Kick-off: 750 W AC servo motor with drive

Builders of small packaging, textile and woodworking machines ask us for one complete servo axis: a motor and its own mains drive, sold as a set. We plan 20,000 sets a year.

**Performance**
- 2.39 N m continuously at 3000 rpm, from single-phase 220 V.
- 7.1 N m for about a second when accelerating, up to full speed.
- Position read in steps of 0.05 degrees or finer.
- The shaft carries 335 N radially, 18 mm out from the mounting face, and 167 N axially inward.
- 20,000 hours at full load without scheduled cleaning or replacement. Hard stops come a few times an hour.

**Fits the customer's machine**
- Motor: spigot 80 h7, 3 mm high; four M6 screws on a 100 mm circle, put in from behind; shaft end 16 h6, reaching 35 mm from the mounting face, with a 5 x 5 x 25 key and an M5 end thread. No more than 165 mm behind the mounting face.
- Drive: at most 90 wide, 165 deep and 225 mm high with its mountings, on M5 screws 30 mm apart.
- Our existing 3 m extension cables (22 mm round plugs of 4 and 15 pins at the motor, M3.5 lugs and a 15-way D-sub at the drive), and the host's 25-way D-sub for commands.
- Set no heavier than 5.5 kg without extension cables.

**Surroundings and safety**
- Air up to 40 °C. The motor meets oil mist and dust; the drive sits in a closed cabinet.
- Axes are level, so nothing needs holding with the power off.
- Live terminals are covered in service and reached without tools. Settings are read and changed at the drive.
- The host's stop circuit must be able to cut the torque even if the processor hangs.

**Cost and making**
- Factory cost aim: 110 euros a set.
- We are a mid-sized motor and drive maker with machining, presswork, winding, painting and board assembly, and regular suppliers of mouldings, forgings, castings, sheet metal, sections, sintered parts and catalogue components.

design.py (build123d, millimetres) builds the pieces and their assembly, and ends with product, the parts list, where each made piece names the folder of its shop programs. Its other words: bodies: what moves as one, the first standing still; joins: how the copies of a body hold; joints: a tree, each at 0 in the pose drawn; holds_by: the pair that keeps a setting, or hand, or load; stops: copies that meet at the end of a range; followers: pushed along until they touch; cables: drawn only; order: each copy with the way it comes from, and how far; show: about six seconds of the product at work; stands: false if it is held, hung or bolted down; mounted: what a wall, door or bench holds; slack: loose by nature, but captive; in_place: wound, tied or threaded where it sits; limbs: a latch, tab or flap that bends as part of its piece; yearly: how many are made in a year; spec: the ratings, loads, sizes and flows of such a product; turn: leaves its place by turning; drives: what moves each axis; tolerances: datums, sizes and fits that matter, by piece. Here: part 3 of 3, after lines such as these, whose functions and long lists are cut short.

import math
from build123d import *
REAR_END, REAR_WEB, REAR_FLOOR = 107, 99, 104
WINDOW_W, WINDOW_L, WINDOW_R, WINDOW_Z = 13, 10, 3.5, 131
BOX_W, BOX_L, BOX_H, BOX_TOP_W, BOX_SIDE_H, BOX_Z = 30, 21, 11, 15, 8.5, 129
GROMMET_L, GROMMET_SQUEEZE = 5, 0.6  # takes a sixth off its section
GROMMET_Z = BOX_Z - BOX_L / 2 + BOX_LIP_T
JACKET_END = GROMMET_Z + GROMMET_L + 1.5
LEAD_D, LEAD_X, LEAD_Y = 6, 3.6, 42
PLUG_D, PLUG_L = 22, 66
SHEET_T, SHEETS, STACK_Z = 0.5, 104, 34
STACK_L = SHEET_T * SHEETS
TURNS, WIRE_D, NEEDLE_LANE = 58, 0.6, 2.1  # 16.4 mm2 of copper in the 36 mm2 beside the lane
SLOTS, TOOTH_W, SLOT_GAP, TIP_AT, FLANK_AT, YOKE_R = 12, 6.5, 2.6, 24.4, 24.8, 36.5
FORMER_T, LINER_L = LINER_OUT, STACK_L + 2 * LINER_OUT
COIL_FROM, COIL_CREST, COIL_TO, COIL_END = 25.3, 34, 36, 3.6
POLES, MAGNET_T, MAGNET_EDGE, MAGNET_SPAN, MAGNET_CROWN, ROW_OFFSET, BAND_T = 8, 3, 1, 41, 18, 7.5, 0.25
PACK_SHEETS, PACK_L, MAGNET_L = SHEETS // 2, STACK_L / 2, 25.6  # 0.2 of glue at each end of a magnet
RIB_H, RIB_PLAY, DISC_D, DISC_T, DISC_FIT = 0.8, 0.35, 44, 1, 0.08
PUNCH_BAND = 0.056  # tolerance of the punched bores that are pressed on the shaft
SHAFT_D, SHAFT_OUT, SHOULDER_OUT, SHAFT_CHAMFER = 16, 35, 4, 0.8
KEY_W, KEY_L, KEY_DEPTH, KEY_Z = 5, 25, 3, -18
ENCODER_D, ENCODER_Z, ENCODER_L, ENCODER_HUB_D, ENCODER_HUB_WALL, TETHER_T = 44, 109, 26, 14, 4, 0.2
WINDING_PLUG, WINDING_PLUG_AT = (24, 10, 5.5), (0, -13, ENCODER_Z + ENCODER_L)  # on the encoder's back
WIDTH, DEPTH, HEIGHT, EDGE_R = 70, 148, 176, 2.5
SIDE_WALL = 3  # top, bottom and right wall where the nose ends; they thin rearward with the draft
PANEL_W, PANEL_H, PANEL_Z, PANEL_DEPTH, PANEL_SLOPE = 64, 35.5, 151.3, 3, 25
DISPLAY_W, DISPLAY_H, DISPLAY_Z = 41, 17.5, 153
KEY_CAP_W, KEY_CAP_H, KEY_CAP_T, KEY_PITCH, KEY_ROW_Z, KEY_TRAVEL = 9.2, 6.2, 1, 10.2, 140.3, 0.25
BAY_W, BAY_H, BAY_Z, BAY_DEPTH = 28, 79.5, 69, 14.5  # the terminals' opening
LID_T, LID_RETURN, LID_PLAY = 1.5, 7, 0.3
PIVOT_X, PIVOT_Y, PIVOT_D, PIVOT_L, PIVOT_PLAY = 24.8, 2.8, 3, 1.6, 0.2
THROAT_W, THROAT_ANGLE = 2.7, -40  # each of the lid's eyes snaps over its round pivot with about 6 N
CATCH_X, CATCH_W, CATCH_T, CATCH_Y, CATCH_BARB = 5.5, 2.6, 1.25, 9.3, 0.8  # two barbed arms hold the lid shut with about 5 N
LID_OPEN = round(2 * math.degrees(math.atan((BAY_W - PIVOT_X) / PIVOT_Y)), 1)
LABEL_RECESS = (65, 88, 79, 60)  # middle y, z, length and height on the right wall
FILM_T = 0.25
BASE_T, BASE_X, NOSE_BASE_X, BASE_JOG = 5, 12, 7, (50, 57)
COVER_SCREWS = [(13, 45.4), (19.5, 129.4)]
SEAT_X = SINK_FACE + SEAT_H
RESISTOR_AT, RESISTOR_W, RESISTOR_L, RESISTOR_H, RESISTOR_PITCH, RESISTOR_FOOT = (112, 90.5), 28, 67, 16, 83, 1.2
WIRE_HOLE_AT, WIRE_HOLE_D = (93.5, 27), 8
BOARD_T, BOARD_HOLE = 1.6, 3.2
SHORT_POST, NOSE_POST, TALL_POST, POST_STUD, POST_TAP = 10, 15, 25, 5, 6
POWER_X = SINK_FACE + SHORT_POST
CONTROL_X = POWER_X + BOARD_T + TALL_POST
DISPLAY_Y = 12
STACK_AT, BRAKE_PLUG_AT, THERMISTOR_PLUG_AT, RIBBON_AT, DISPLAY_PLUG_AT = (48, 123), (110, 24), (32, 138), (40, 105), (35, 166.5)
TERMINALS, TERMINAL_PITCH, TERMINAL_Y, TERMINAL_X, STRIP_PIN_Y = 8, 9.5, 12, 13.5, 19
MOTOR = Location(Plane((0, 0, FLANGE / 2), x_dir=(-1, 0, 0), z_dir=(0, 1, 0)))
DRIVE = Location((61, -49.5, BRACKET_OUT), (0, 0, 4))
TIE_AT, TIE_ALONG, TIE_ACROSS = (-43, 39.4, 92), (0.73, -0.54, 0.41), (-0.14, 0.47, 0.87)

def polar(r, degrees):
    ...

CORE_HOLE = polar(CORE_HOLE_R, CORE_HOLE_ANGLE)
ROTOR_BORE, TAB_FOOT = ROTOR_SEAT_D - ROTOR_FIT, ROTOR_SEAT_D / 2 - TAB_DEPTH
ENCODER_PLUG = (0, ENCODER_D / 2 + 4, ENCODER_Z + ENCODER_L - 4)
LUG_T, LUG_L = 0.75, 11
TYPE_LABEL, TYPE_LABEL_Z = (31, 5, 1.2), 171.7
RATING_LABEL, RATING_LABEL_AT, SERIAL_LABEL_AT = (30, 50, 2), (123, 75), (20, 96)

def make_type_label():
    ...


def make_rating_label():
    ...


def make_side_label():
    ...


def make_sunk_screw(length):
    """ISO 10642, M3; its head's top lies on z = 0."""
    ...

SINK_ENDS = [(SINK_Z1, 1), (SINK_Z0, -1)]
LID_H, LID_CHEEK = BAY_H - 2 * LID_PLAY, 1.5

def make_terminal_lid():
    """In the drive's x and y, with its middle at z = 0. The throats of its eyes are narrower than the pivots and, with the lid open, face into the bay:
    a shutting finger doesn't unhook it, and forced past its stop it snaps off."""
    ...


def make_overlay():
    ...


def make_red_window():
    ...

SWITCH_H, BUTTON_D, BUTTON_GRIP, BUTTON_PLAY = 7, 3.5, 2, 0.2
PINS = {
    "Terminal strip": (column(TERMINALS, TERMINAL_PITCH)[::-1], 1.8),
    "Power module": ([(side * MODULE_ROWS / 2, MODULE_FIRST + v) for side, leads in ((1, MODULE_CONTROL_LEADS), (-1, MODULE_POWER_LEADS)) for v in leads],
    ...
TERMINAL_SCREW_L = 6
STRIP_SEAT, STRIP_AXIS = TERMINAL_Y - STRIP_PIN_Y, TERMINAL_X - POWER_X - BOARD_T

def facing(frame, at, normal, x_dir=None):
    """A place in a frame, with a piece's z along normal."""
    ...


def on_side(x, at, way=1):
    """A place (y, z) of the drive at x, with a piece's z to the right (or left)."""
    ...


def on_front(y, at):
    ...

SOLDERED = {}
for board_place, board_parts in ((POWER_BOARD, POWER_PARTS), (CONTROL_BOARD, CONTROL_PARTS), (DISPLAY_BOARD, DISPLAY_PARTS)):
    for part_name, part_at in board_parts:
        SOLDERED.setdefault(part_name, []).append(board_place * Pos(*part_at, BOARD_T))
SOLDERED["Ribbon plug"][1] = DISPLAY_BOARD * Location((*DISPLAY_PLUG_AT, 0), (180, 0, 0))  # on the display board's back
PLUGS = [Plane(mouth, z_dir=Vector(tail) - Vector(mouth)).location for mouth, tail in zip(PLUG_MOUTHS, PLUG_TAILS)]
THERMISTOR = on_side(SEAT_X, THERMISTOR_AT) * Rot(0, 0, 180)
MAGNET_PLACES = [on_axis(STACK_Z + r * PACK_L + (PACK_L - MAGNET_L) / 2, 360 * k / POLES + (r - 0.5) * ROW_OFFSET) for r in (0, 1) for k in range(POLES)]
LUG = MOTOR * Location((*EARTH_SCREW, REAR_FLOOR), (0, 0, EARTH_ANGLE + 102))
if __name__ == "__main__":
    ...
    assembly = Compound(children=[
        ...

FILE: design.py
        *[facing(DRIVE, (x, y, z + way * SIDE_WALL), (0, 0, way)) * make_sunk_screw(10) for z, way in SINK_ENDS for x, y in COVER_SCREWS],  # Cover screw
        DRIVE * Pos(0, 0, BAY_Z) * make_terminal_lid(),  # Terminal lid-1
        on_front(PANEL_DEPTH, (WIDTH / 2, PANEL_Z)) * make_overlay(),  # Overlay-1
        on_front(PANEL_DEPTH, (WIDTH / 2, DISPLAY_Z)) * make_red_window(),  # Red window-1
        on_front(0, (WIDTH / 2, TYPE_LABEL_Z)) * make_type_label(),  # Type label-1
        on_side(WIDTH - FILM_T, LABEL_RECESS[:2]) * make_side_label(),  # Side label-1
        on_side(WIDTH, RATING_LABEL_AT) * make_rating_label(),  # Rating label-1
        on_side(WIDTH, SERIAL_LABEL_AT) * Rot(0, 0, 90) * make_type_label(),  # Type label-2
    ])


# ================================================================ product
def point(place, at=(0, 0, 0)):
    return [round(v, 3) for v in (place * Pos(*at)).position]


def way(place, along):
    return [round(v, 4) for v in (place * Pos(*along)).position - place.position]


def copies(name, count, first=1):
    return [f"{name}-{k}" for k in range(first, first + count)]


def made(folder, material, finish, **more):
    return {"folder": folder, "material": material, "finish": finish, **more}


def bought(name, material, finish, grams, **more):
    return {"bought": name, "material": material, "finish": finish, "grams": grams, **more}


def standard(name):
    return {"bought": name, "finish": "zinc steel"}


def thread(male, d, pitch, start, end):
    return {"male": male, "d": d, "pitch": pitch, "from": list(start), "to": list(end)}


def standoff(length, grams):
    return bought(f"male-female hexagon standoff M3 x {length} + {POST_STUD}, 5.5 across flats, brass", "brass", "brass", grams,
                  threads=[thread(True, 3, 0.5, (0, 0, 0), (0, 0, -POST_STUD)), thread(False, 3, 0.5, (0, 0, length), (0, 0, length - POST_TAP))])


def cable(d, finish, points, place=Location(), first=None, last=None):
    """A cable on the frame through points, heading at each from the one before to the one after."""
    spots = [Vector(point(place, p)) for p in points]
    heads = [(b - a).normalized() for a, b in zip(spots[:1] + spots[:-1], spots[1:] + spots[-1:])]
    heads[0], heads[-1] = (Vector(way(place, given)).normalized() if given else usual for given, usual in ((first, heads[0]), (last, heads[-1])))
    return {"d": d, "finish": finish, "through": [["frame", [round(v, 2) for v in p], [round(v, 3) for v in h]] for p, h in zip(spots, heads)]}


def catch_limb(name, side):
    """One of the lid's arms, which bends inward at its root."""
    root, zs = LID_T + 0.5, sorted(side * (LID_H / 2 + dz) for dz in (-CATCH_T - 0.1, CATCH_BARB + 0.1))
    return {"name": name, "of": "Terminal lid-1", "box": [[CATCH_X - CATCH_W / 2 - 0.1, root, zs[0]], [CATCH_X + CATCH_W / 2 + 0.1, BAY_DEPTH, zs[1]]],
            "at": point(DRIVE, (CATCH_X, root, BAY_Z + side * (LID_H - CATCH_T) / 2)), "axis": way(DRIVE, (-side, 0, 0)), "range": [0, 6]}


def put(names, start, travel):
    return {"put": [names] if isinstance(names, str) else names, "from": start, "travel": travel}


def each(names, start, travel):
    return [put(name, start, travel) for name in names]


AHEAD, BEHIND, ABOVE, BELOW = [0, -1, 0], [0, 1, 0], [0, 0, 1], [0, 0, -1]
RIGHT, LEFT, FRONT, BACK = (way(DRIVE, v) for v in ((1, 0, 0), (-1, 0, 0), (0, -1, 0), (0, 1, 0)))
STATOR_SHEETS, ROTOR_SHEETS, MAGNETS = copies("Stator sheet", SHEETS), copies("Rotor sheet", SHEETS), copies("Magnet", 2 * POLES)
COILS, LINERS, WEDGES, DISCS = copies("Coil", SLOTS), copies("Slot liner", SLOTS), copies("Slot wedge", SLOTS), copies("Balancing disc", 2)
PACKS = {"stator pack": STATOR_SHEETS, "front rotor pack": ROTOR_SHEETS[:PACK_SHEETS], "rear rotor pack": ROTOR_SHEETS[PACK_SHEETS:]}
KEY_CAPS = ["Blue key-1", "Grey key-1", "Grey key-2", "Blue key-2"]
PLUG_NAMES, PLUG_COPIES = ["power plug", "encoder plug"], ["Power plug-1", "Encoder plug-1"]
KEY_NAMES = ["mode key", "up key", "down key", "set key"]
ON_POWER_BOARD = ["Bus capacitor-1", "Bus capacitor-2", "Bypass relay-1", "Charging resistor-1", "Auxiliary supply-1", "Stacking header-1", "Resistor plug-1", "Thermistor plug-1"]
UNDER_POWER_BOARD = ["Power module-1", "Rectifier-1", "Terminal strip-1"]
ON_CONTROL_BOARD = ["Command socket-1", "Encoder socket-1", "Stacking socket-1", "Ribbon plug-1"]
ON_DISPLAY_BOARD = ["Display-1", "Ribbon plug-2", *copies("Key switch", 4)]
LOCK_WASHER = bought("spring lock washer M3, DIN 127 B, 3.1 x 6.2 x 0.8", "zinc steel", "zinc steel", 0.11)
CATCHES = {"upper catch": 1, "lower catch": -1}
SWITCH_NAME = "board push switch 6 x 6, 7 high, four legs, 1.6 N, 12 V 50 mA"
ENCODER_NAME = "optical incremental encoder 44 mm, 2500 lines with index and UVW, 5 V, hollow shaft 9 with flat, slotted spring tether, servo grade for 120 C"

LEAD_START = [[point(MOTOR, (s * LEAD_X, LEAD_Y, z)) for z in (JACKET_END, BOX_Z - BOX_L / 2)] for s in (1, -1)]
POWER_LEAD = [(-5, 103, 92), (-11, 78, 104), (-15, 59, 105), (-27, 45, 104), (-42, 44, 96), (-49, 56, 81), (-49, 58, 57), (-60, 57, 40), (-84, 51, 30), (-107, 50, 25), (-121, 47, 35),
              (-123, 43, 50), (-112, 39, 67), (-82, 46, 75), (-57, 45, 82), (-44, 34, 87), (-26, 19, 92), (-2, 16, 90), (15, 9, 99), (30, 11, 110), (35, 23, 118), (31, 39, 120),
              (20, 52, 114), (2, 56, 104), (-28, 37, 104), (-46, 40, 98), (-58, 60, 88)]
ENCODER_LEAD = [(3, 104, 91), (-2, 80, 93), (-6, 53, 95), (-24, 39, 98), (-41, 42, 91), (-47, 52, 76), (-57, 47, 57), (-80, 48, 43), (-95, 60, 32), (-112, 61, 30), (-125, 57, 40),
                (-125, 52, 55), (-110, 49, 71), (-82, 52, 80), (-60, 45, 88), (-45, 37, 93), (-24, 21, 98), (4, 22, 95), (20, 18, 100), (31, 23, 108), (36, 36, 115), (32, 50, 117),
                (17, 57, 116), (-5, 49, 109), (-19, 34, 97), (-40, 39, 86), (-58, 49, 67)]


def motor_lead(k, path):
    ends = [point(PLUGS[k], (0, 0, z)) for z in (PLUG_L, PLUG_L - 8)]
    lead = cable(LEAD_D, "black rubber", LEAD_START[k] + path + ends)
    lead["through"][-1][0] = PLUG_NAMES[k]
    return lead


def lead_tie():
    """A coated wire, twice round the six strands of the coiled leads."""
    across = Vector(TIE_ALONG).cross(Vector(TIE_ACROSS)).cross(Vector(TIE_ALONG))
    turns = [(polar(2.1 * LEAD_D, a)[0], polar(1.5 * LEAD_D, a)[1], a / 240 - 1.5) for a in range(0, 721, 45)]
    return cable(1.3, "black plastic", turns, Plane(TIE_AT, x_dir=across, z_dir=TIE_ALONG).location)


def relief_tie():
    """A tie round both leads behind the grommet, which takes a pull on them."""
    r = LEAD_D / 2 + 0.5
    loop = [(side * LEAD_X + polar(r, a)[0], LEAD_Y + polar(r, a)[1]) for side, first in ((1, -90), (-1, 90)) for a in range(first, first + 181, 45)]
    return cable(1, "white plastic", [(x, y, GROMMET_Z + GROMMET_L + 0.6) for x, y in loop + loop[:1]], MOTOR)


COIL_TAP_Z, CAP_ROOM_Z = STACK_Z + STACK_L + FORMER_T + COIL_END - 1, ENCODER_Z + ENCODER_L + 3


def coil_link(first, last, lane, star=False):
    """Sleeved wire behind the end turns, from the end of one coil to the start of another; in the star, to its end."""
    start, end = 360 * first / SLOTS + 5, 360 * last / SLOTS + (5 if star else -5)
    steps = 2 * (last - first)
    arc = [(*polar(COIL_CREST - 1.2 * lane, start + (end - start) * k / steps), COIL_TAP_Z + 3) for k in range(1, steps)]
    return cable(1, "#c9b56a plastic", [(*polar(COIL_CREST - 2, start), COIL_TAP_Z), *arc, (*polar(COIL_CREST - 2, end), COIL_TAP_Z)], MOTOR)


def plug_contact(k, side):
    """Where a phase enters the winding plug, at its end toward -x or +x."""
    x, y, z = WINDING_PLUG_AT
    return x + side * WINDING_PLUG[0] / 2, y + 3 * (1 - k), z + WINDING_PLUG[2] / 2


def phase_core(k, colour):
    """From the winding plug, along the encoder and through the rear shield to the first coil of its phase."""
    dx, dy = polar(1.3, 90 + 120 * k)
    x, y = CORE_HOLE[0] + dx, CORE_HOLE[1] + dy
    coil, start = polar(31, 360 * (2 + k) / SLOTS - 5), plug_contact(k, -1)
    turn = [polar(29.5, a) for a in ((88, 70), (95,), ())[k]]
    behind = [(-20 - 2 * k, -2, CAP_ROOM_Z), (-14 - 2 * k, 12, CAP_ROOM_Z), (-11.5 + dx, 22.5 + dy, CAP_ROOM_Z - 2), (-12 + dx, 25 + dy, CAP_ROOM_Z - 12)]
    return cable(1.6, colour, [start, *behind, (x, y, REAR_END + 4), (x, y, REAR_FLOOR), (x, y, REAR_WEB - 1), *[(*p, REAR_WEB - 3.5) for p in turn], (*coil, COIL_TAP_Z)], MOTOR, first=(-1, 0, 0))


def lead_core(k, colour):
    """From the power lead's end, through the cap's window and round the encoder's back to the winding plug."""
    dx, dy = polar(1.3, 90 + 120 * k)
    behind = [(5 + 2 * k, 22, CAP_ROOM_Z), (13 + 2 * k, 12, CAP_ROOM_Z), (20 + 2 * k, -2, CAP_ROOM_Z)]
    return cable(1.6, colour, [(LEAD_X + dx, LEAD_Y + dy, JACKET_END), (3 + dx, 36, WINDOW_Z + 1 + dy), (3 + dx, 29, WINDOW_Z + 3 + dy), *behind, plug_contact(k, 1)], MOTOR, first=(0, 0, 1), last=(-1, 0, 0))


def earth_core():
    """From the power lead's end to the lug, with a loop that lies between the encoder and one of the cap's bosses."""
    loop = [(*polar(r, angle), WINDOW_Z - back) for r, angle, back in ((24, 58, 6), (23.4, 45, 6), (24, 26, 7), (25, 15, 12), (24, 26, 17), (23.4, 45, 18), (24.5, 66, 17), (27, 88, 16.5), (28.5, 101, 21))]
    return cable(1.6, "green plastic", [(LEAD_X, LEAD_Y, JACKET_END), (4, 37.5, WINDOW_Z - 1), (4.5, 31.5, WINDOW_Z - 2.5), (7.5, 26.5, WINDOW_Z - 5), *loop, point(MOTOR.inverse() * LUG, (LUG_L - 2, 0, 1.7))], MOTOR, first=(0, 0, 1))

def encoder_core():
    """From the encoder lead's end, through the cap's window and once round behind the encoder to its plug."""
    loop = [(x, y, CAP_ROOM_Z + 4) for x, y in ((-9, 15), (-11, 3), (0, -5), (10, 3), (8, 14))]
    return cable(3, "grey plastic", [(-LEAD_X, LEAD_Y, JACKET_END), (-3.2, 37, WINDOW_Z + 1), (-3.2, 30, WINDOW_Z + 3), (-4.5, 24, CAP_ROOM_Z + 0.5), *loop,
                                     (2, 20, CAP_ROOM_Z + 1), (0, ENCODER_PLUG[1] - 2, ENCODER_PLUG[2] + 2)], MOTOR, first=(0, 0, 1), last=(0, 0, -1))


def thermistor_lead():
    """Under the power board's safe side, round its front edge and down into the plug."""
    y, z, top = *THERMISTOR_PLUG_AT, POWER_X + BOARD_T + 8
    return cable(1.5, "black plastic", [point(DRIVE.inverse() * THERMISTOR, (LUG_L, 0, 1.7)), (SEAT_X + 2, 48, z - 20), (SEAT_X + 1, 37, z - 6), (SEAT_X + 2, 25, z), (POWER_X + 2, 21, z),
                                        (top + 4, 22, z), (top + 8, y - 4, z), (top, y, z)], DRIVE, first=(0, -1, 0), last=(-1, 0, 0))


def resistor_lead(k):
    dy = 2.4 * k - 1.2
    y, z = WIRE_HOLE_AT[0] + dy, WIRE_HOLE_AT[1]
    lead_y, plug_y, top = RESISTOR_AT[0] - 6 + 12 * k, BRAKE_PLUG_AT[0] + 7.92 * (k - 0.5), POWER_X + BOARD_T + 14
    return cable(2.2, "white silicone", [(3, lead_y, RESISTOR_AT[1] - RESISTOR_L / 2), (2, lead_y - 1, 42 - 2 * k), (1, y + 7 + 3 * k, z + 2 - 2 * k), (BASE_X - 3, y, z), (POWER_X, y, z), (top, y, z),
                                         (top + 7, (y + plug_y) / 2, z - 3 * k), (top, plug_y, BRAKE_PLUG_AT[1])], DRIVE, first=(0, 0, -1), last=(-1, 0, 0))


product = {
    "name": "750 W AC servo motor with drive",
    "yearly": 20000,
    "pieces": {
        "Housing": made("housing", "aluminium 6063-T6", "black paint"),
        "Front shield": made("front_shield", "aluminium A380", "black paint"),  # its flange face is masked and stays bright
        "Rear shield": made("rear_shield", "aluminium A380", "black paint"),
        "Encoder cap": made("encoder_cap", "aluminium A380", "black paint"),
        "Stator sheet": made("stator_sheet", "electrical steel M400-50A", "grey steel"),
        "Stator key": bought("parallel key DIN6885 A 4 x 4 x 12, steel C45", "steel C45", "bright steel", 1.4),
        "Slot liner": bought("creased slot insulation, aramid paper on polyester film, 0.25, class F", "PET", "white plastic", 0.7),
        "Slot wedge": bought("creased T slot wedge with phase separator, aramid paper on polyester film, 0.35, class F", "PET", "white plastic", 0.6),
        "Coil former": made("coil_former", "PBT-GF30 V0", "white plastic"),
        "Coil": bought(f"enamelled copper wire {WIRE_D} mm, class F, {TURNS} turns, varnished", "copper", "copper", 21),
        "Shaft": made("shaft", "steel C45", "bright steel"),
        "Rotor sheet": made("rotor_sheet", "electrical steel M400-50A", "grey steel"),
        "Balancing disc": made("balancing_disc", "brass C260", "brass"),
        "Magnet": bought("sintered neodymium arc magnet N38SH, 41 degrees, 3 x 25.6, nickel plated", "neodymium", "nickel", 7),
        "Magnet band": bought("glass-fibre banding tape 0.25 with epoxy, class F", "glass fibre", "#c9b56a plastic", 3.5),
        "Key": bought("parallel key DIN6885 A 5 x 5 x 25, steel C45", "steel C45", "bright steel", 4.7),
        "Shaft seal": bought("rotary shaft seal 20 x 35 x 7, type A, nbr", "rubber", "black rubber", 10),
        "Front bearing inner ring": {"bought": "BEARING 6204"},
        "Front bearing outer ring": {"bought": "BEARING 6204"},
        "Circlip": bought("bore circlip DIN 472 47 x 1.75, groove 49.5 x 1.85", "spring steel", "blackened spring steel", 6.5, flexible=True),
        "Shaft circlip": bought("shaft circlip DIN 471 20 x 1.2, groove 19 x 1.3", "spring steel", "blackened spring steel", 1.3, flexible=True),
        "Rear bearing inner ring": {"bought": "BEARING 6202"},
        "Rear bearing outer ring": {"bought": "BEARING 6202"},
        "Wave washer": bought("wave spring washer for bearing 6202, 34.6 x 29 x 0.4, 60 N", "spring steel", "bright steel", 0.9, flexible=True),
        "Front O-ring": {"bought": "ORING 76x1.5"},
        "Rear O-ring": {"bought": "ORING 77x1.5"},
        "Cap O-ring": {"bought": "ORING 67x1.5"},
        "Front frame screw": standard("ISO4762 M4x12"),
        "Rear frame screw": standard("ISO4762 M4x16"),
        "Encoder body": bought(ENCODER_NAME, "PBT", "black plastic", 65),
        "Encoder hub": bought(ENCODER_NAME, "stainless steel", "bright steel", 18),
        "Winding plug": bought("keyed, latched wire-to-wire plug and socket, 3 poles, 3 mm, 600 V 8.5 A, with adhesive pad", "PA66", "white plastic", 2),
        "Hub screw": standard("ISO4762 M4x10"),
        "Tether screw": standard("ISO7045 M3x5"),
        "Core grommet": bought("rubber grommet for a 6.5 mm hole, 6.5 x 4.7, 5 mm panel, silicone", "silicone", "black rubber", 0.2, flexible=True),
        "Earth lug": bought("bare crimp ring terminal M3, 0.5-1.5 mm2", "copper, tinned", "tin", 0.4),
        "Lug washer": LOCK_WASHER,
        "Lug screw": standard("ISO7045 M3x6"),
        "Sealing ring": bought("flat sealing ring 3.2 x 6 x 0.5, annealed aluminium", "aluminium", "aluminium", 0.03),
        "Cap screw": standard("ISO4762 M3x40"),
        "Box gasket": made("box_gasket", "rubber NBR", "black rubber"),
        "Lead grommet": made("lead_grommet", "rubber NBR", "black rubber"),
        "Cable box": made("cable_box", "PA6-GF30 V0", "black plastic"),
        "Box screw": standard("ISO4762 M3x10"),
        "Motor label": made("motor_label", "PET", "#d5d8dc plastic"),
        "Power plug": bought("round cable plug 22 mm, 4 pins, keyed, 500 V 20 A", "PA66", "black plastic", 28),
        "Encoder plug": bought("round cable plug 22 mm, 15 pins, keyed, 60 V 3 A", "PA66", "black plastic", 28),
        "Heat sink": made("heat_sink", "aluminium 6063-T6", "aluminium"),  # anodised clear, so that it also radiates; threads and earth seats are masked
        "Bracket": made("bracket", "stainless steel 430", "stainless steel"),
        "Bracket screw": standard("ISO7045 M3x6"),
        "Braking resistor": bought("aluminium-cased braking resistor 50 ohm 40 W, fail-safe: its wire parts inside the case on lasting overload", "aluminium", "aluminium", 65),
        "Resistor screw": standard("ISO7045 M3x6"),
        "Wire grommet": bought("rubber grommet for an 8 mm hole, 8 x 5.4, 5 mm panel", "rubber", "black rubber", 0.5, flexible=True),
        "Earth washer": standard("ISO7089 M3"),
        "Earth lock washer": LOCK_WASHER,
        "Earth screw": {"bought": "ISO7045 M3x6", "finish": "nickel"},
        "Insulating sheet": made("insulating_sheet", "PC V0", "black plastic"),
        "Short standoff": standoff(SHORT_POST, 2.2),
        "Nose standoff": standoff(NOSE_POST, 3.3),
        "Tall standoff": standoff(TALL_POST, 5.5),
        "Power board": made("power_board", "FR4", "green"),
        "Power board screw": standard("ISO7045 M3x6"),
        "Power module": bought("intelligent power module STGIPS14K60, three-phase IGBT bridge, 600 V 14 A", "epoxy", "black plastic", 13),
        "Rectifier": bought("bridge rectifier VS-KBPC810, 1000 V 8 A", "epoxy", "black plastic", 4),
        "Module screw": standard("ISO7045 M3x10"),
        "Rectifier screw": standard("ISO7045 M3x12"),
        "Thermistor": bought("NTC thermistor 10k, B 3435, in a ring lug M3, insulated 1.5 kV", "copper, tinned", "tin", 0.6),
        "Thermistor screw": standard("ISO7045 M3x6"),
        "Thermistor plug": bought("keyed wire-to-board plug and header, 2 poles, 2 mm, 2 A", "PA66", "white plastic", 0.3),
        "Terminal strip": bought("barrier terminal strip 8 poles, 9.5 mm, right angle, 300 V 20 A", "PA66", "black plastic", 32,
                                 threads=[thread(False, 3.5, 0.6, (STRIP_SEAT, v, STRIP_AXIS), (STRIP_SEAT + TERMINAL_SCREW_L + 1, v, STRIP_AXIS)) for _, v in PINS["Terminal strip"][0]]),
        "Terminal screw": bought("terminal screw M3.5 x 6, brass, nickel plated", "brass", "nickel", 1.1, threads=[thread(True, 3.5, 0.6, (0, 0, 0), (0, 0, -TERMINAL_SCREW_L))]),
        "Bus capacitor": bought("snap-in electrolytic capacitor 560 uF 400 V 105 C, 35 x 35, ripple 4 A at 60 C", "aluminium", "#1d2a55 plastic", 50),
        "Bypass relay": bought("board relay G5Q-1A, coil 12 V, 250 V 10 A", "PBT", "black plastic", 6.5),
        "Charging resistor": bought("cement resistor 47 ohm 5 W, surge type for 80 J", "ceramic", "white plastic", 5),
        "Auxiliary supply": bought("potted flyback supply IRM-10-15, 230 V to 15 V, 10 W", "PBT", "black plastic", 40),
        "Stacking header": bought("stacking pin header 2 x 9, 2.54 mm, 22 high", "PBT", "black plastic", 2.5),
        "Resistor plug": bought("keyed wire-to-board plug and header, 2 poles, 7.92 mm, 10 A", "PA66", "white plastic", 1.5),
        "Control board": made("control_board", "FR4", "green"),
        "Control board screw": standard("ISO7045 M3x6"),
        "Command socket": bought("D-sub socket 25 ways, right angle, with jack posts and board locks", "PBT", "black plastic", 8),
        "Command socket shell": bought("D-sub socket 25 ways, right angle, with jack posts and board locks", "steel", "bright steel", 6),
        "Encoder socket": bought("D-sub socket 15 ways, right angle, with jack posts and board locks", "PBT", "black plastic", 6),
        "Encoder socket shell": bought("D-sub socket 15 ways, right angle, with jack posts and board locks", "steel", "bright steel", 5),
        "Stacking socket": bought("pin socket 2 x 9, 2.54 mm", "PBT", "black plastic", 1.3),
        "Ribbon plug": bought("keyed wire-to-board plug and header, 9 poles, 2 mm, 2 A", "PA66", "white plastic", 0.8),
        "Display board": made("display_board", "FR4", "green"),
        "Display board screw": standard("TAPPING 2.2x6.5"),
        "Display": bought("LED display, five digits of 9 mm, red, common cathode", "epoxy", "#8a1c1c plastic", 4),
        "Key switch": bought(SWITCH_NAME, "PA6", "black plastic", 0.25),
        "Key switch button": bought(SWITCH_NAME, "acetal (POM)", "grey plastic", 0.06),
        "Blue key": made("key_cap", "ABS", "#2f8fe0 plastic"),
        "Grey key": made("key_cap", "ABS", "#c4c8d0 plastic"),
        "Cover": made("cover", "ABS V0", "#3c3e49 plastic"),
        "Cover screw": standard("ISO10642 M3x10"),
        "Terminal lid": made("terminal_lid", "PC V0", "dark brown smoked clear plastic"),
        "Overlay": made("overlay", "PET", "#303136 plastic"),
        "Red window": made("red_window", "PC", "#a8262c plastic"),
        "Type label": made("type_label", "PET", "white plastic"),
        "Side label": made("side_label", "PET", "#d5d8dc plastic"),
        "Rating label": made("rating_label", "PET", "white plastic"),
    },
    "bodies": {
        "frame": ["Housing-1"],
        "rotor": ["Shaft-1", *ROTOR_SHEETS, *DISCS, *MAGNETS, "Magnet band-1", "Key-1", "Shaft circlip-1", "Front bearing inner ring-1", "Rear bearing inner ring-1", "Encoder hub-1", "Hub screw-1"],
        "lid": ["Terminal lid-1"],
        **{name: [copy] for name, copy in zip(PLUG_NAMES, PLUG_COPIES)},
        **{name: [f"Key switch button-{k + 1}", KEY_CAPS[k]] for k, name in enumerate(KEY_NAMES)},
    },
    "joins": [
        *[[a, b, "press"] for sheets in PACKS.values() for a, b in zip(sheets, sheets[1:])],  # peg in pit
        *[[sheet, "Housing-1", "press"] for sheet in STATOR_SHEETS],  # shrunk in, with retaining compound
        ["Stator key-1", "Housing-1", "glue"],  # the same compound, which fills its play and seals its slot
        *[[sheet, "Shaft-1", "press"] for sheet in ROTOR_SHEETS + DISCS],
        *[[coil, f"Coil former-{k}", "tie"] for coil in COILS for k in (1, 2)],
        *[[liner, coil, "glue"] for liner, coil in zip(LINERS, COILS)],  # by the varnish
        *[[wedge, liner, "glue"] for wedge, liner in zip(WEDGES, LINERS)],
        *[[name, ROTOR_SHEETS[(2 * (k // POLES) + 1) * SHEETS // 4], "glue"] for k, name in enumerate(MAGNETS)],
        *[[name, "Magnet band-1", "glue"] for name in MAGNETS],
        ["Key-1", "Shaft-1", "press"],
        ["Hub screw-1", "Shaft-1", "glue"],  # thread locker, since the shaft turns both ways
        ["Front bearing inner ring-1", "Shaft-1", "press"],
        ["Rear bearing inner ring-1", "Shaft-1", "press"],
        ["Shaft seal-1", "Front shield-1", "press"],
        ["Winding plug-1", "Encoder body-1", "glue"],
        ["Motor label-1", "Housing-1", "glue"],
        ["Insulating sheet-1", "Heat sink-1", "glue"],
        *[[name, "Power board-1", "solder"] for name in ON_POWER_BOARD + UNDER_POWER_BOARD],
        *[[name, "Control board-1", "solder"] for name in ON_CONTROL_BOARD + ["Command socket shell-1", "Encoder socket shell-1"]],
        *[[name, "Display board-1", "solder"] for name in ON_DISPLAY_BOARD],
        *[[name, "Cover-1", "glue"] for name in ("Overlay-1", "Red window-1", "Type label-1", "Type label-2", "Side label-1", "Rating label-1")],
    ],
    "joints": [
        {"name": "shaft", "type": "hinge", "on": "frame", "moves": "rotor", "at": point(MOTOR), "axis": AHEAD},
        {"name": "lid", "type": "hinge", "on": "frame", "moves": "lid", "at": point(DRIVE, (PIVOT_X, PIVOT_Y, BAY_Z)), "axis": ABOVE, "range": [0, LID_OPEN],
         "holds_by": ["Terminal lid-1", "Cover-1"]},
        *[{"name": name, "type": "slide", "on": "frame", "moves": name, "at": point(place, (0, 0, SWITCH_H)), "axis": BACK, "range": [0, KEY_TRAVEL]}
          for name, place in zip(KEY_NAMES, SOLDERED["Key switch"])],
        # The plugs hang free at the ends of their leads.
        *[{"name": name, "type": "ball", "on": "frame", "moves": name, "at": point(place, (0, 0, PLUG_L)), "axis": way(place, (0, 0, 1)), "slack": True}
          for name, place in zip(PLUG_NAMES, PLUGS)],
    ],
    "stops": [{"joint": "lid", "at": at, "between": ["Terminal lid-1", "Cover-1"]} for at in (0, LID_OPEN)],
    "limbs": [catch_limb(name, side) for name, side in CATCHES.items()],
    "followers": [{"joint": name, "between": [name, "Cover-1"], "toward": -1} for name in CATCHES],
    # On single-phase mains the peak torque, which is for a second's acceleration, holds up to 2400 rpm and falls to 4.8 N m at 3000.
    "drives": [{"joint": "shaft", "by": ["Coil-1", "Magnet-1"], "rated": 2.39, "peak": 7.1, "speed": 18000, "brake": False}],
    # Rails
    #   220 V mains, 7 A     from the host's breaker and contactor to terminals L1 and L2, each fused at 10 A
    #   protective earth     earth screws, heat sink, and through a standoff each the terminals PE, on copper 11 wide on both sides, and the control side's 0 V with both socket shells
    #   310 V bus, 3 A       rectifier, charging resistor (54 J at switch-on) with bypass relay, two capacitors with 3.2 A of ripple each
    #   15 V, 0.67 A         auxiliary supply, loaded with 0.35 A: gate drivers, relay and both 5 V supplies
    #   5 V, 2 A             converter with reinforced insulation, loaded with 0.55 A: encoder, current sensors, display; 3.3 V for the processor is made from it
    #   24 V                 from the host, for the optocoupled inputs and the 50 mA outputs of the command socket
    # Loads and inputs
    #   motor, 3 A, 9 A peak   power module (14 A, tripped by its shunt at 20 A), terminals U V W, power plug, power lead, winding plug, three cores to the coils, earth core to the lug
    #   encoder                line receiver, encoder socket, encoder plug, encoder lead
    #   braking resistor       braking switch, resistor plug, two silicone leads
    #   heat sink's heat       thermistor beside the module, thermistor plug, processor: alarm and stop at 85 C
    #   display and keys       processor, ribbon
    #   stop                   the host's stop circuit opens its contactor and the enable input, which shuts the gates without the processor; the product has no button, brake or fan
    "cables": [
        motor_lead(0, POWER_LEAD),
        motor_lead(1, ENCODER_LEAD),
        lead_tie(),
        relief_tie(),
        # Inside the cap every core of the leads has slack, so that it stands 40 mm back, with its box sealed, while they are plugged in or taken off.
        *[core(k, colour) for k, colour in enumerate(("red plastic", "blue plastic", "brown plastic")) for core in (lead_core, phase_core)],
        # Each phase runs through every third coil; the last three are joined in star.
        *[coil_link(k, k + 3, k % 3) for k in range(2, SLOTS - 1)],
        *[coil_link(k, k + 1, 3, star=True) for k in (SLOTS - 1, SLOTS)],
        earth_core(),
        encoder_core(),
        thermistor_lead(),
        *[resistor_lead(k) for k in (0, 1)],
        # The ribbon's loop lets the cover stand 60 mm forward while it is plugged in.
        cable(1.2, "grey plastic", [(CONTROL_X - 8, *RIBBON_AT), (CONTROL_X - 14, RIBBON_AT[0], RIBBON_AT[1] + 8), (42, 40, 131), (52, 46, 138), (57, 66, 146), (58, 74, 156), (58, 62, 165), (55, 42, 166), (42, 32, 166),
                                    (DISPLAY_PLUG_AT[0], DISPLAY_Y + BOARD_T + 8, DISPLAY_PLUG_AT[1])], DRIVE, first=(-1, 0, 0), last=(0, -1, 0)),
    ],
    "order": [
        # The packs leave the die stacked.
        *[{"group": name, "steps": [{"put": sheets[:1]}, *each(sheets[1:], BEHIND, 5)]} for name, sheets in PACKS.items()],
        {"group": "stator", "steps": [
            {"put": ["@stator pack"]}, put(LINERS, BEHIND, LINER_L + 5), put("Coil former-1", AHEAD, 10), put("Coil former-2", BEHIND, 10),
            {"put": COILS, "in_place": "wound"}, put(WEDGES, BEHIND, LINER_L + 10)]},
        {"group": "rotor", "steps": [
            {"put": ["Shaft-1"]}, *each([DISCS[0], "@front rotor pack", "@rear rotor pack"], BEHIND, 95),
            *[put(name, way(place, (1, 0, 0)), 10) for name, place in zip(MAGNETS, MAGNET_PLACES)], put(DISCS[1], BEHIND, 45),
            {"put": ["Magnet band-1"], "in_place": "wound"},
            put(["Rear bearing inner ring-1", "Rear bearing outer ring-1"], BEHIND, 40)]},
        {"group": "front end", "steps": [
            {"put": ["Front shield-1"]}, put(["Front bearing inner ring-1", "Front bearing outer ring-1"], BEHIND, 25), put("Circlip-1", BEHIND, 10),
            put("Front O-ring-1", BEHIND, 20), put("@rotor", BEHIND, 65), put("Shaft circlip-1", AHEAD, 45), put("Shaft seal-1", AHEAD, 45)]},
        {"group": "rear end", "steps": [{"put": ["Rear shield-1"]}, put("Wave washer-1", AHEAD, 15), put("Rear O-ring-1", AHEAD, 15), put("Core grommet-1", BEHIND, 12)]},
        # The leads come with their grommet on; their inner plugs pass the cap's window end first.
        {"group": "cap", "steps": [
            {"put": ["Encoder cap-1"]}, put("Box gasket-1", ABOVE, 10), put("Lead grommet-1", ABOVE, 12), put("Cable box-1", ABOVE, 15), put(copies("Box screw", 4), ABOVE, 16)]},
        {"group": "motor", "steps": [
            {"put": ["Housing-1"]}, put("Stator key-1", ABOVE, 6), put("@stator", BEHIND, 80), put("@front end", AHEAD, 120), put(copies("Front frame screw", 4), AHEAD, 20),
            put("@rear end", BEHIND, 40), put(copies("Rear frame screw", 4), BEHIND, 20), put("Earth lug-1", BEHIND, 10), put("Lug washer-1", BEHIND, 10), put("Lug screw-1", BEHIND, 10),
            put(["Encoder body-1", "Encoder hub-1"], BEHIND, 25), put("Hub screw-1", BEHIND, 20),
            # Phasing: a direct current through two phases holds the rotor, and the encoder's body is turned in its slots to the edge of track U before it is screwed down.
            put(copies("Tether screw", 2), BEHIND, 35), put("Winding plug-1", BEHIND, 10),
            put("Cap O-ring-1", BEHIND, 40), put("@cap", BEHIND, 40), put(copies("Sealing ring", 4), BEHIND, 12), put(copies("Cap screw", 4), BEHIND, 50),
            put("Key-1", ABOVE, 8), put("Motor label-1", ABOVE, 5)]},
        {"group": "power stage", "steps": [
            {"put": ["Power board-1"]}, put(ON_POWER_BOARD, RIGHT, 8), put("Terminal strip-1", LEFT, 8),
            put(copies("Terminal screw", TERMINALS), FRONT, 15)]},
        {"group": "control stage", "steps": [
            {"put": ["Control board-1"]}, put(["Command socket-1", "Command socket shell-1"], LEFT, 8), put(["Encoder socket-1", "Encoder socket shell-1"], LEFT, 8), put(ON_CONTROL_BOARD[2:], LEFT, 8)]},
        {"group": "panel", "steps": [
            {"put": ["Display board-1"]}, put("Display-1", FRONT, 8), put("Ribbon plug-2", BACK, 8),
            *[put([f"Key switch-{k}", f"Key switch button-{k}"], FRONT, 8) for k in range(1, 5)], put(KEY_CAPS, FRONT, 8)]},
        {"group": "case", "steps": [
            {"put": ["Cover-1"]}, put("@panel", BACK, DEPTH), put(copies("Display board screw", 4), BACK, DEPTH),
            put("Overlay-1", FRONT, 6), put("Red window-1", FRONT, 6)]},
        {"group": "drive", "steps": [
            {"put": ["Heat sink-1"]}, put("Bracket-1", ABOVE, 10), put("Bracket-2", BELOW, 10), put(copies("Bracket screw", 2), ABOVE, 12), put(copies("Bracket screw", 2, 3), BELOW, 12),
            put("Wire grommet-1", LEFT, 25), put("Braking resistor-1", LEFT, 25), put(copies("Resistor screw", 2), LEFT, 25),
            put(copies("Earth washer", 2), FRONT, 5), put(copies("Earth lock washer", 2), FRONT, 5), put(copies("Earth screw", 2), FRONT, 10),
            put("Insulating sheet-1", RIGHT, 55), put(copies("Short standoff", 4) + copies("Nose standoff", 3), RIGHT, 55), put("Thermistor-1", RIGHT, 55), put("Thermistor screw-1", RIGHT, 55),
            # Module and rectifier lie in thermal paste, which is not drawn
            put(UNDER_POWER_BOARD[:2], RIGHT, 55), put("@power stage", RIGHT, 60), put(copies("Power board screw", 3) + copies("Tall standoff", 4), RIGHT, 45),
            # They are screwed down through the board and only then soldered, from above, so that their leads carry no strain.
            put(copies("Module screw", 2) + ["Rectifier screw-1"], RIGHT, 50),
            put("@control stage", RIGHT, 30), put(copies("Control board screw", 4), RIGHT, 15),
            put("@case", FRONT, DEPTH + 5), put(copies("Cover screw", 2), ABOVE, 15), put(copies("Cover screw", 2, 3), BELOW, 15),
            {"put": ["Terminal lid-1"], "turn": {"at": point(DRIVE, (PIVOT_X, PIVOT_Y, BAY_Z)), "axis": ABOVE, "angle": 90},
             "path": [way(DRIVE, (*polar(15, THROAT_ANGLE - 90), 0))]},
            put("Type label-1", FRONT, 5), put(["Side label-1", "Rating label-1", "Type label-2"], RIGHT, 5)]},
        {"put": ["@drive"]},
        put("@motor", [-1, 0, 0], 100),
        *[put(name, way(place, (0, 0, -1)), 10) for name, place in zip(PLUG_COPIES, PLUGS)],
    ],
    "show": [
        {"move": {"lid": 70}, "seconds": 0.8}, {"move": {"lid": 0}, "seconds": 0.6},
        {"light": True, "move": {"set key": KEY_TRAVEL}, "seconds": 0.3}, {"move": {"set key": 0}, "seconds": 0.2},
        {"move": {"shaft": 90}, "seconds": 0.5}, {"move": {"shaft": 180}, "seconds": 0.5},
        {"move": {"shaft": 1260}, "seconds": 2, "steady": True}, {"move": {"shaft": 720}, "seconds": 1.3},
    ],
    "tolerances": {"Rotor sheet": {"features": [{"at": [0, -ROTOR_BORE / 2, SHEET_T / 2], "size": [-PUNCH_BAND / 2, PUNCH_BAND / 2]}]},
                   "Balancing disc": {"features": [{"at": [0, 0, DISC_T / 2], "size": [0, PUNCH_BAND]}]}},
    "stands": False,
    "mounted": ["Front shield-1", "Bracket-1", "Bracket-2"],
    "spec": {"grams": 4600, "volts": 220, "watts": 750, "mates": [["Front shield-1", "PCD 100"]],
             "loads": [{"on": "Shaft-1", "newtons": 335, "way": BELOW, "at": point(MOTOR, (0, 0, KEY_Z))},
                       {"on": "Shaft-1", "newtons": 167, "way": BEHIND, "at": point(MOTOR, (0, 0, -SHAFT_OUT))},
                       {"joint": "shaft", "newton_metres": 7.1}]},
}
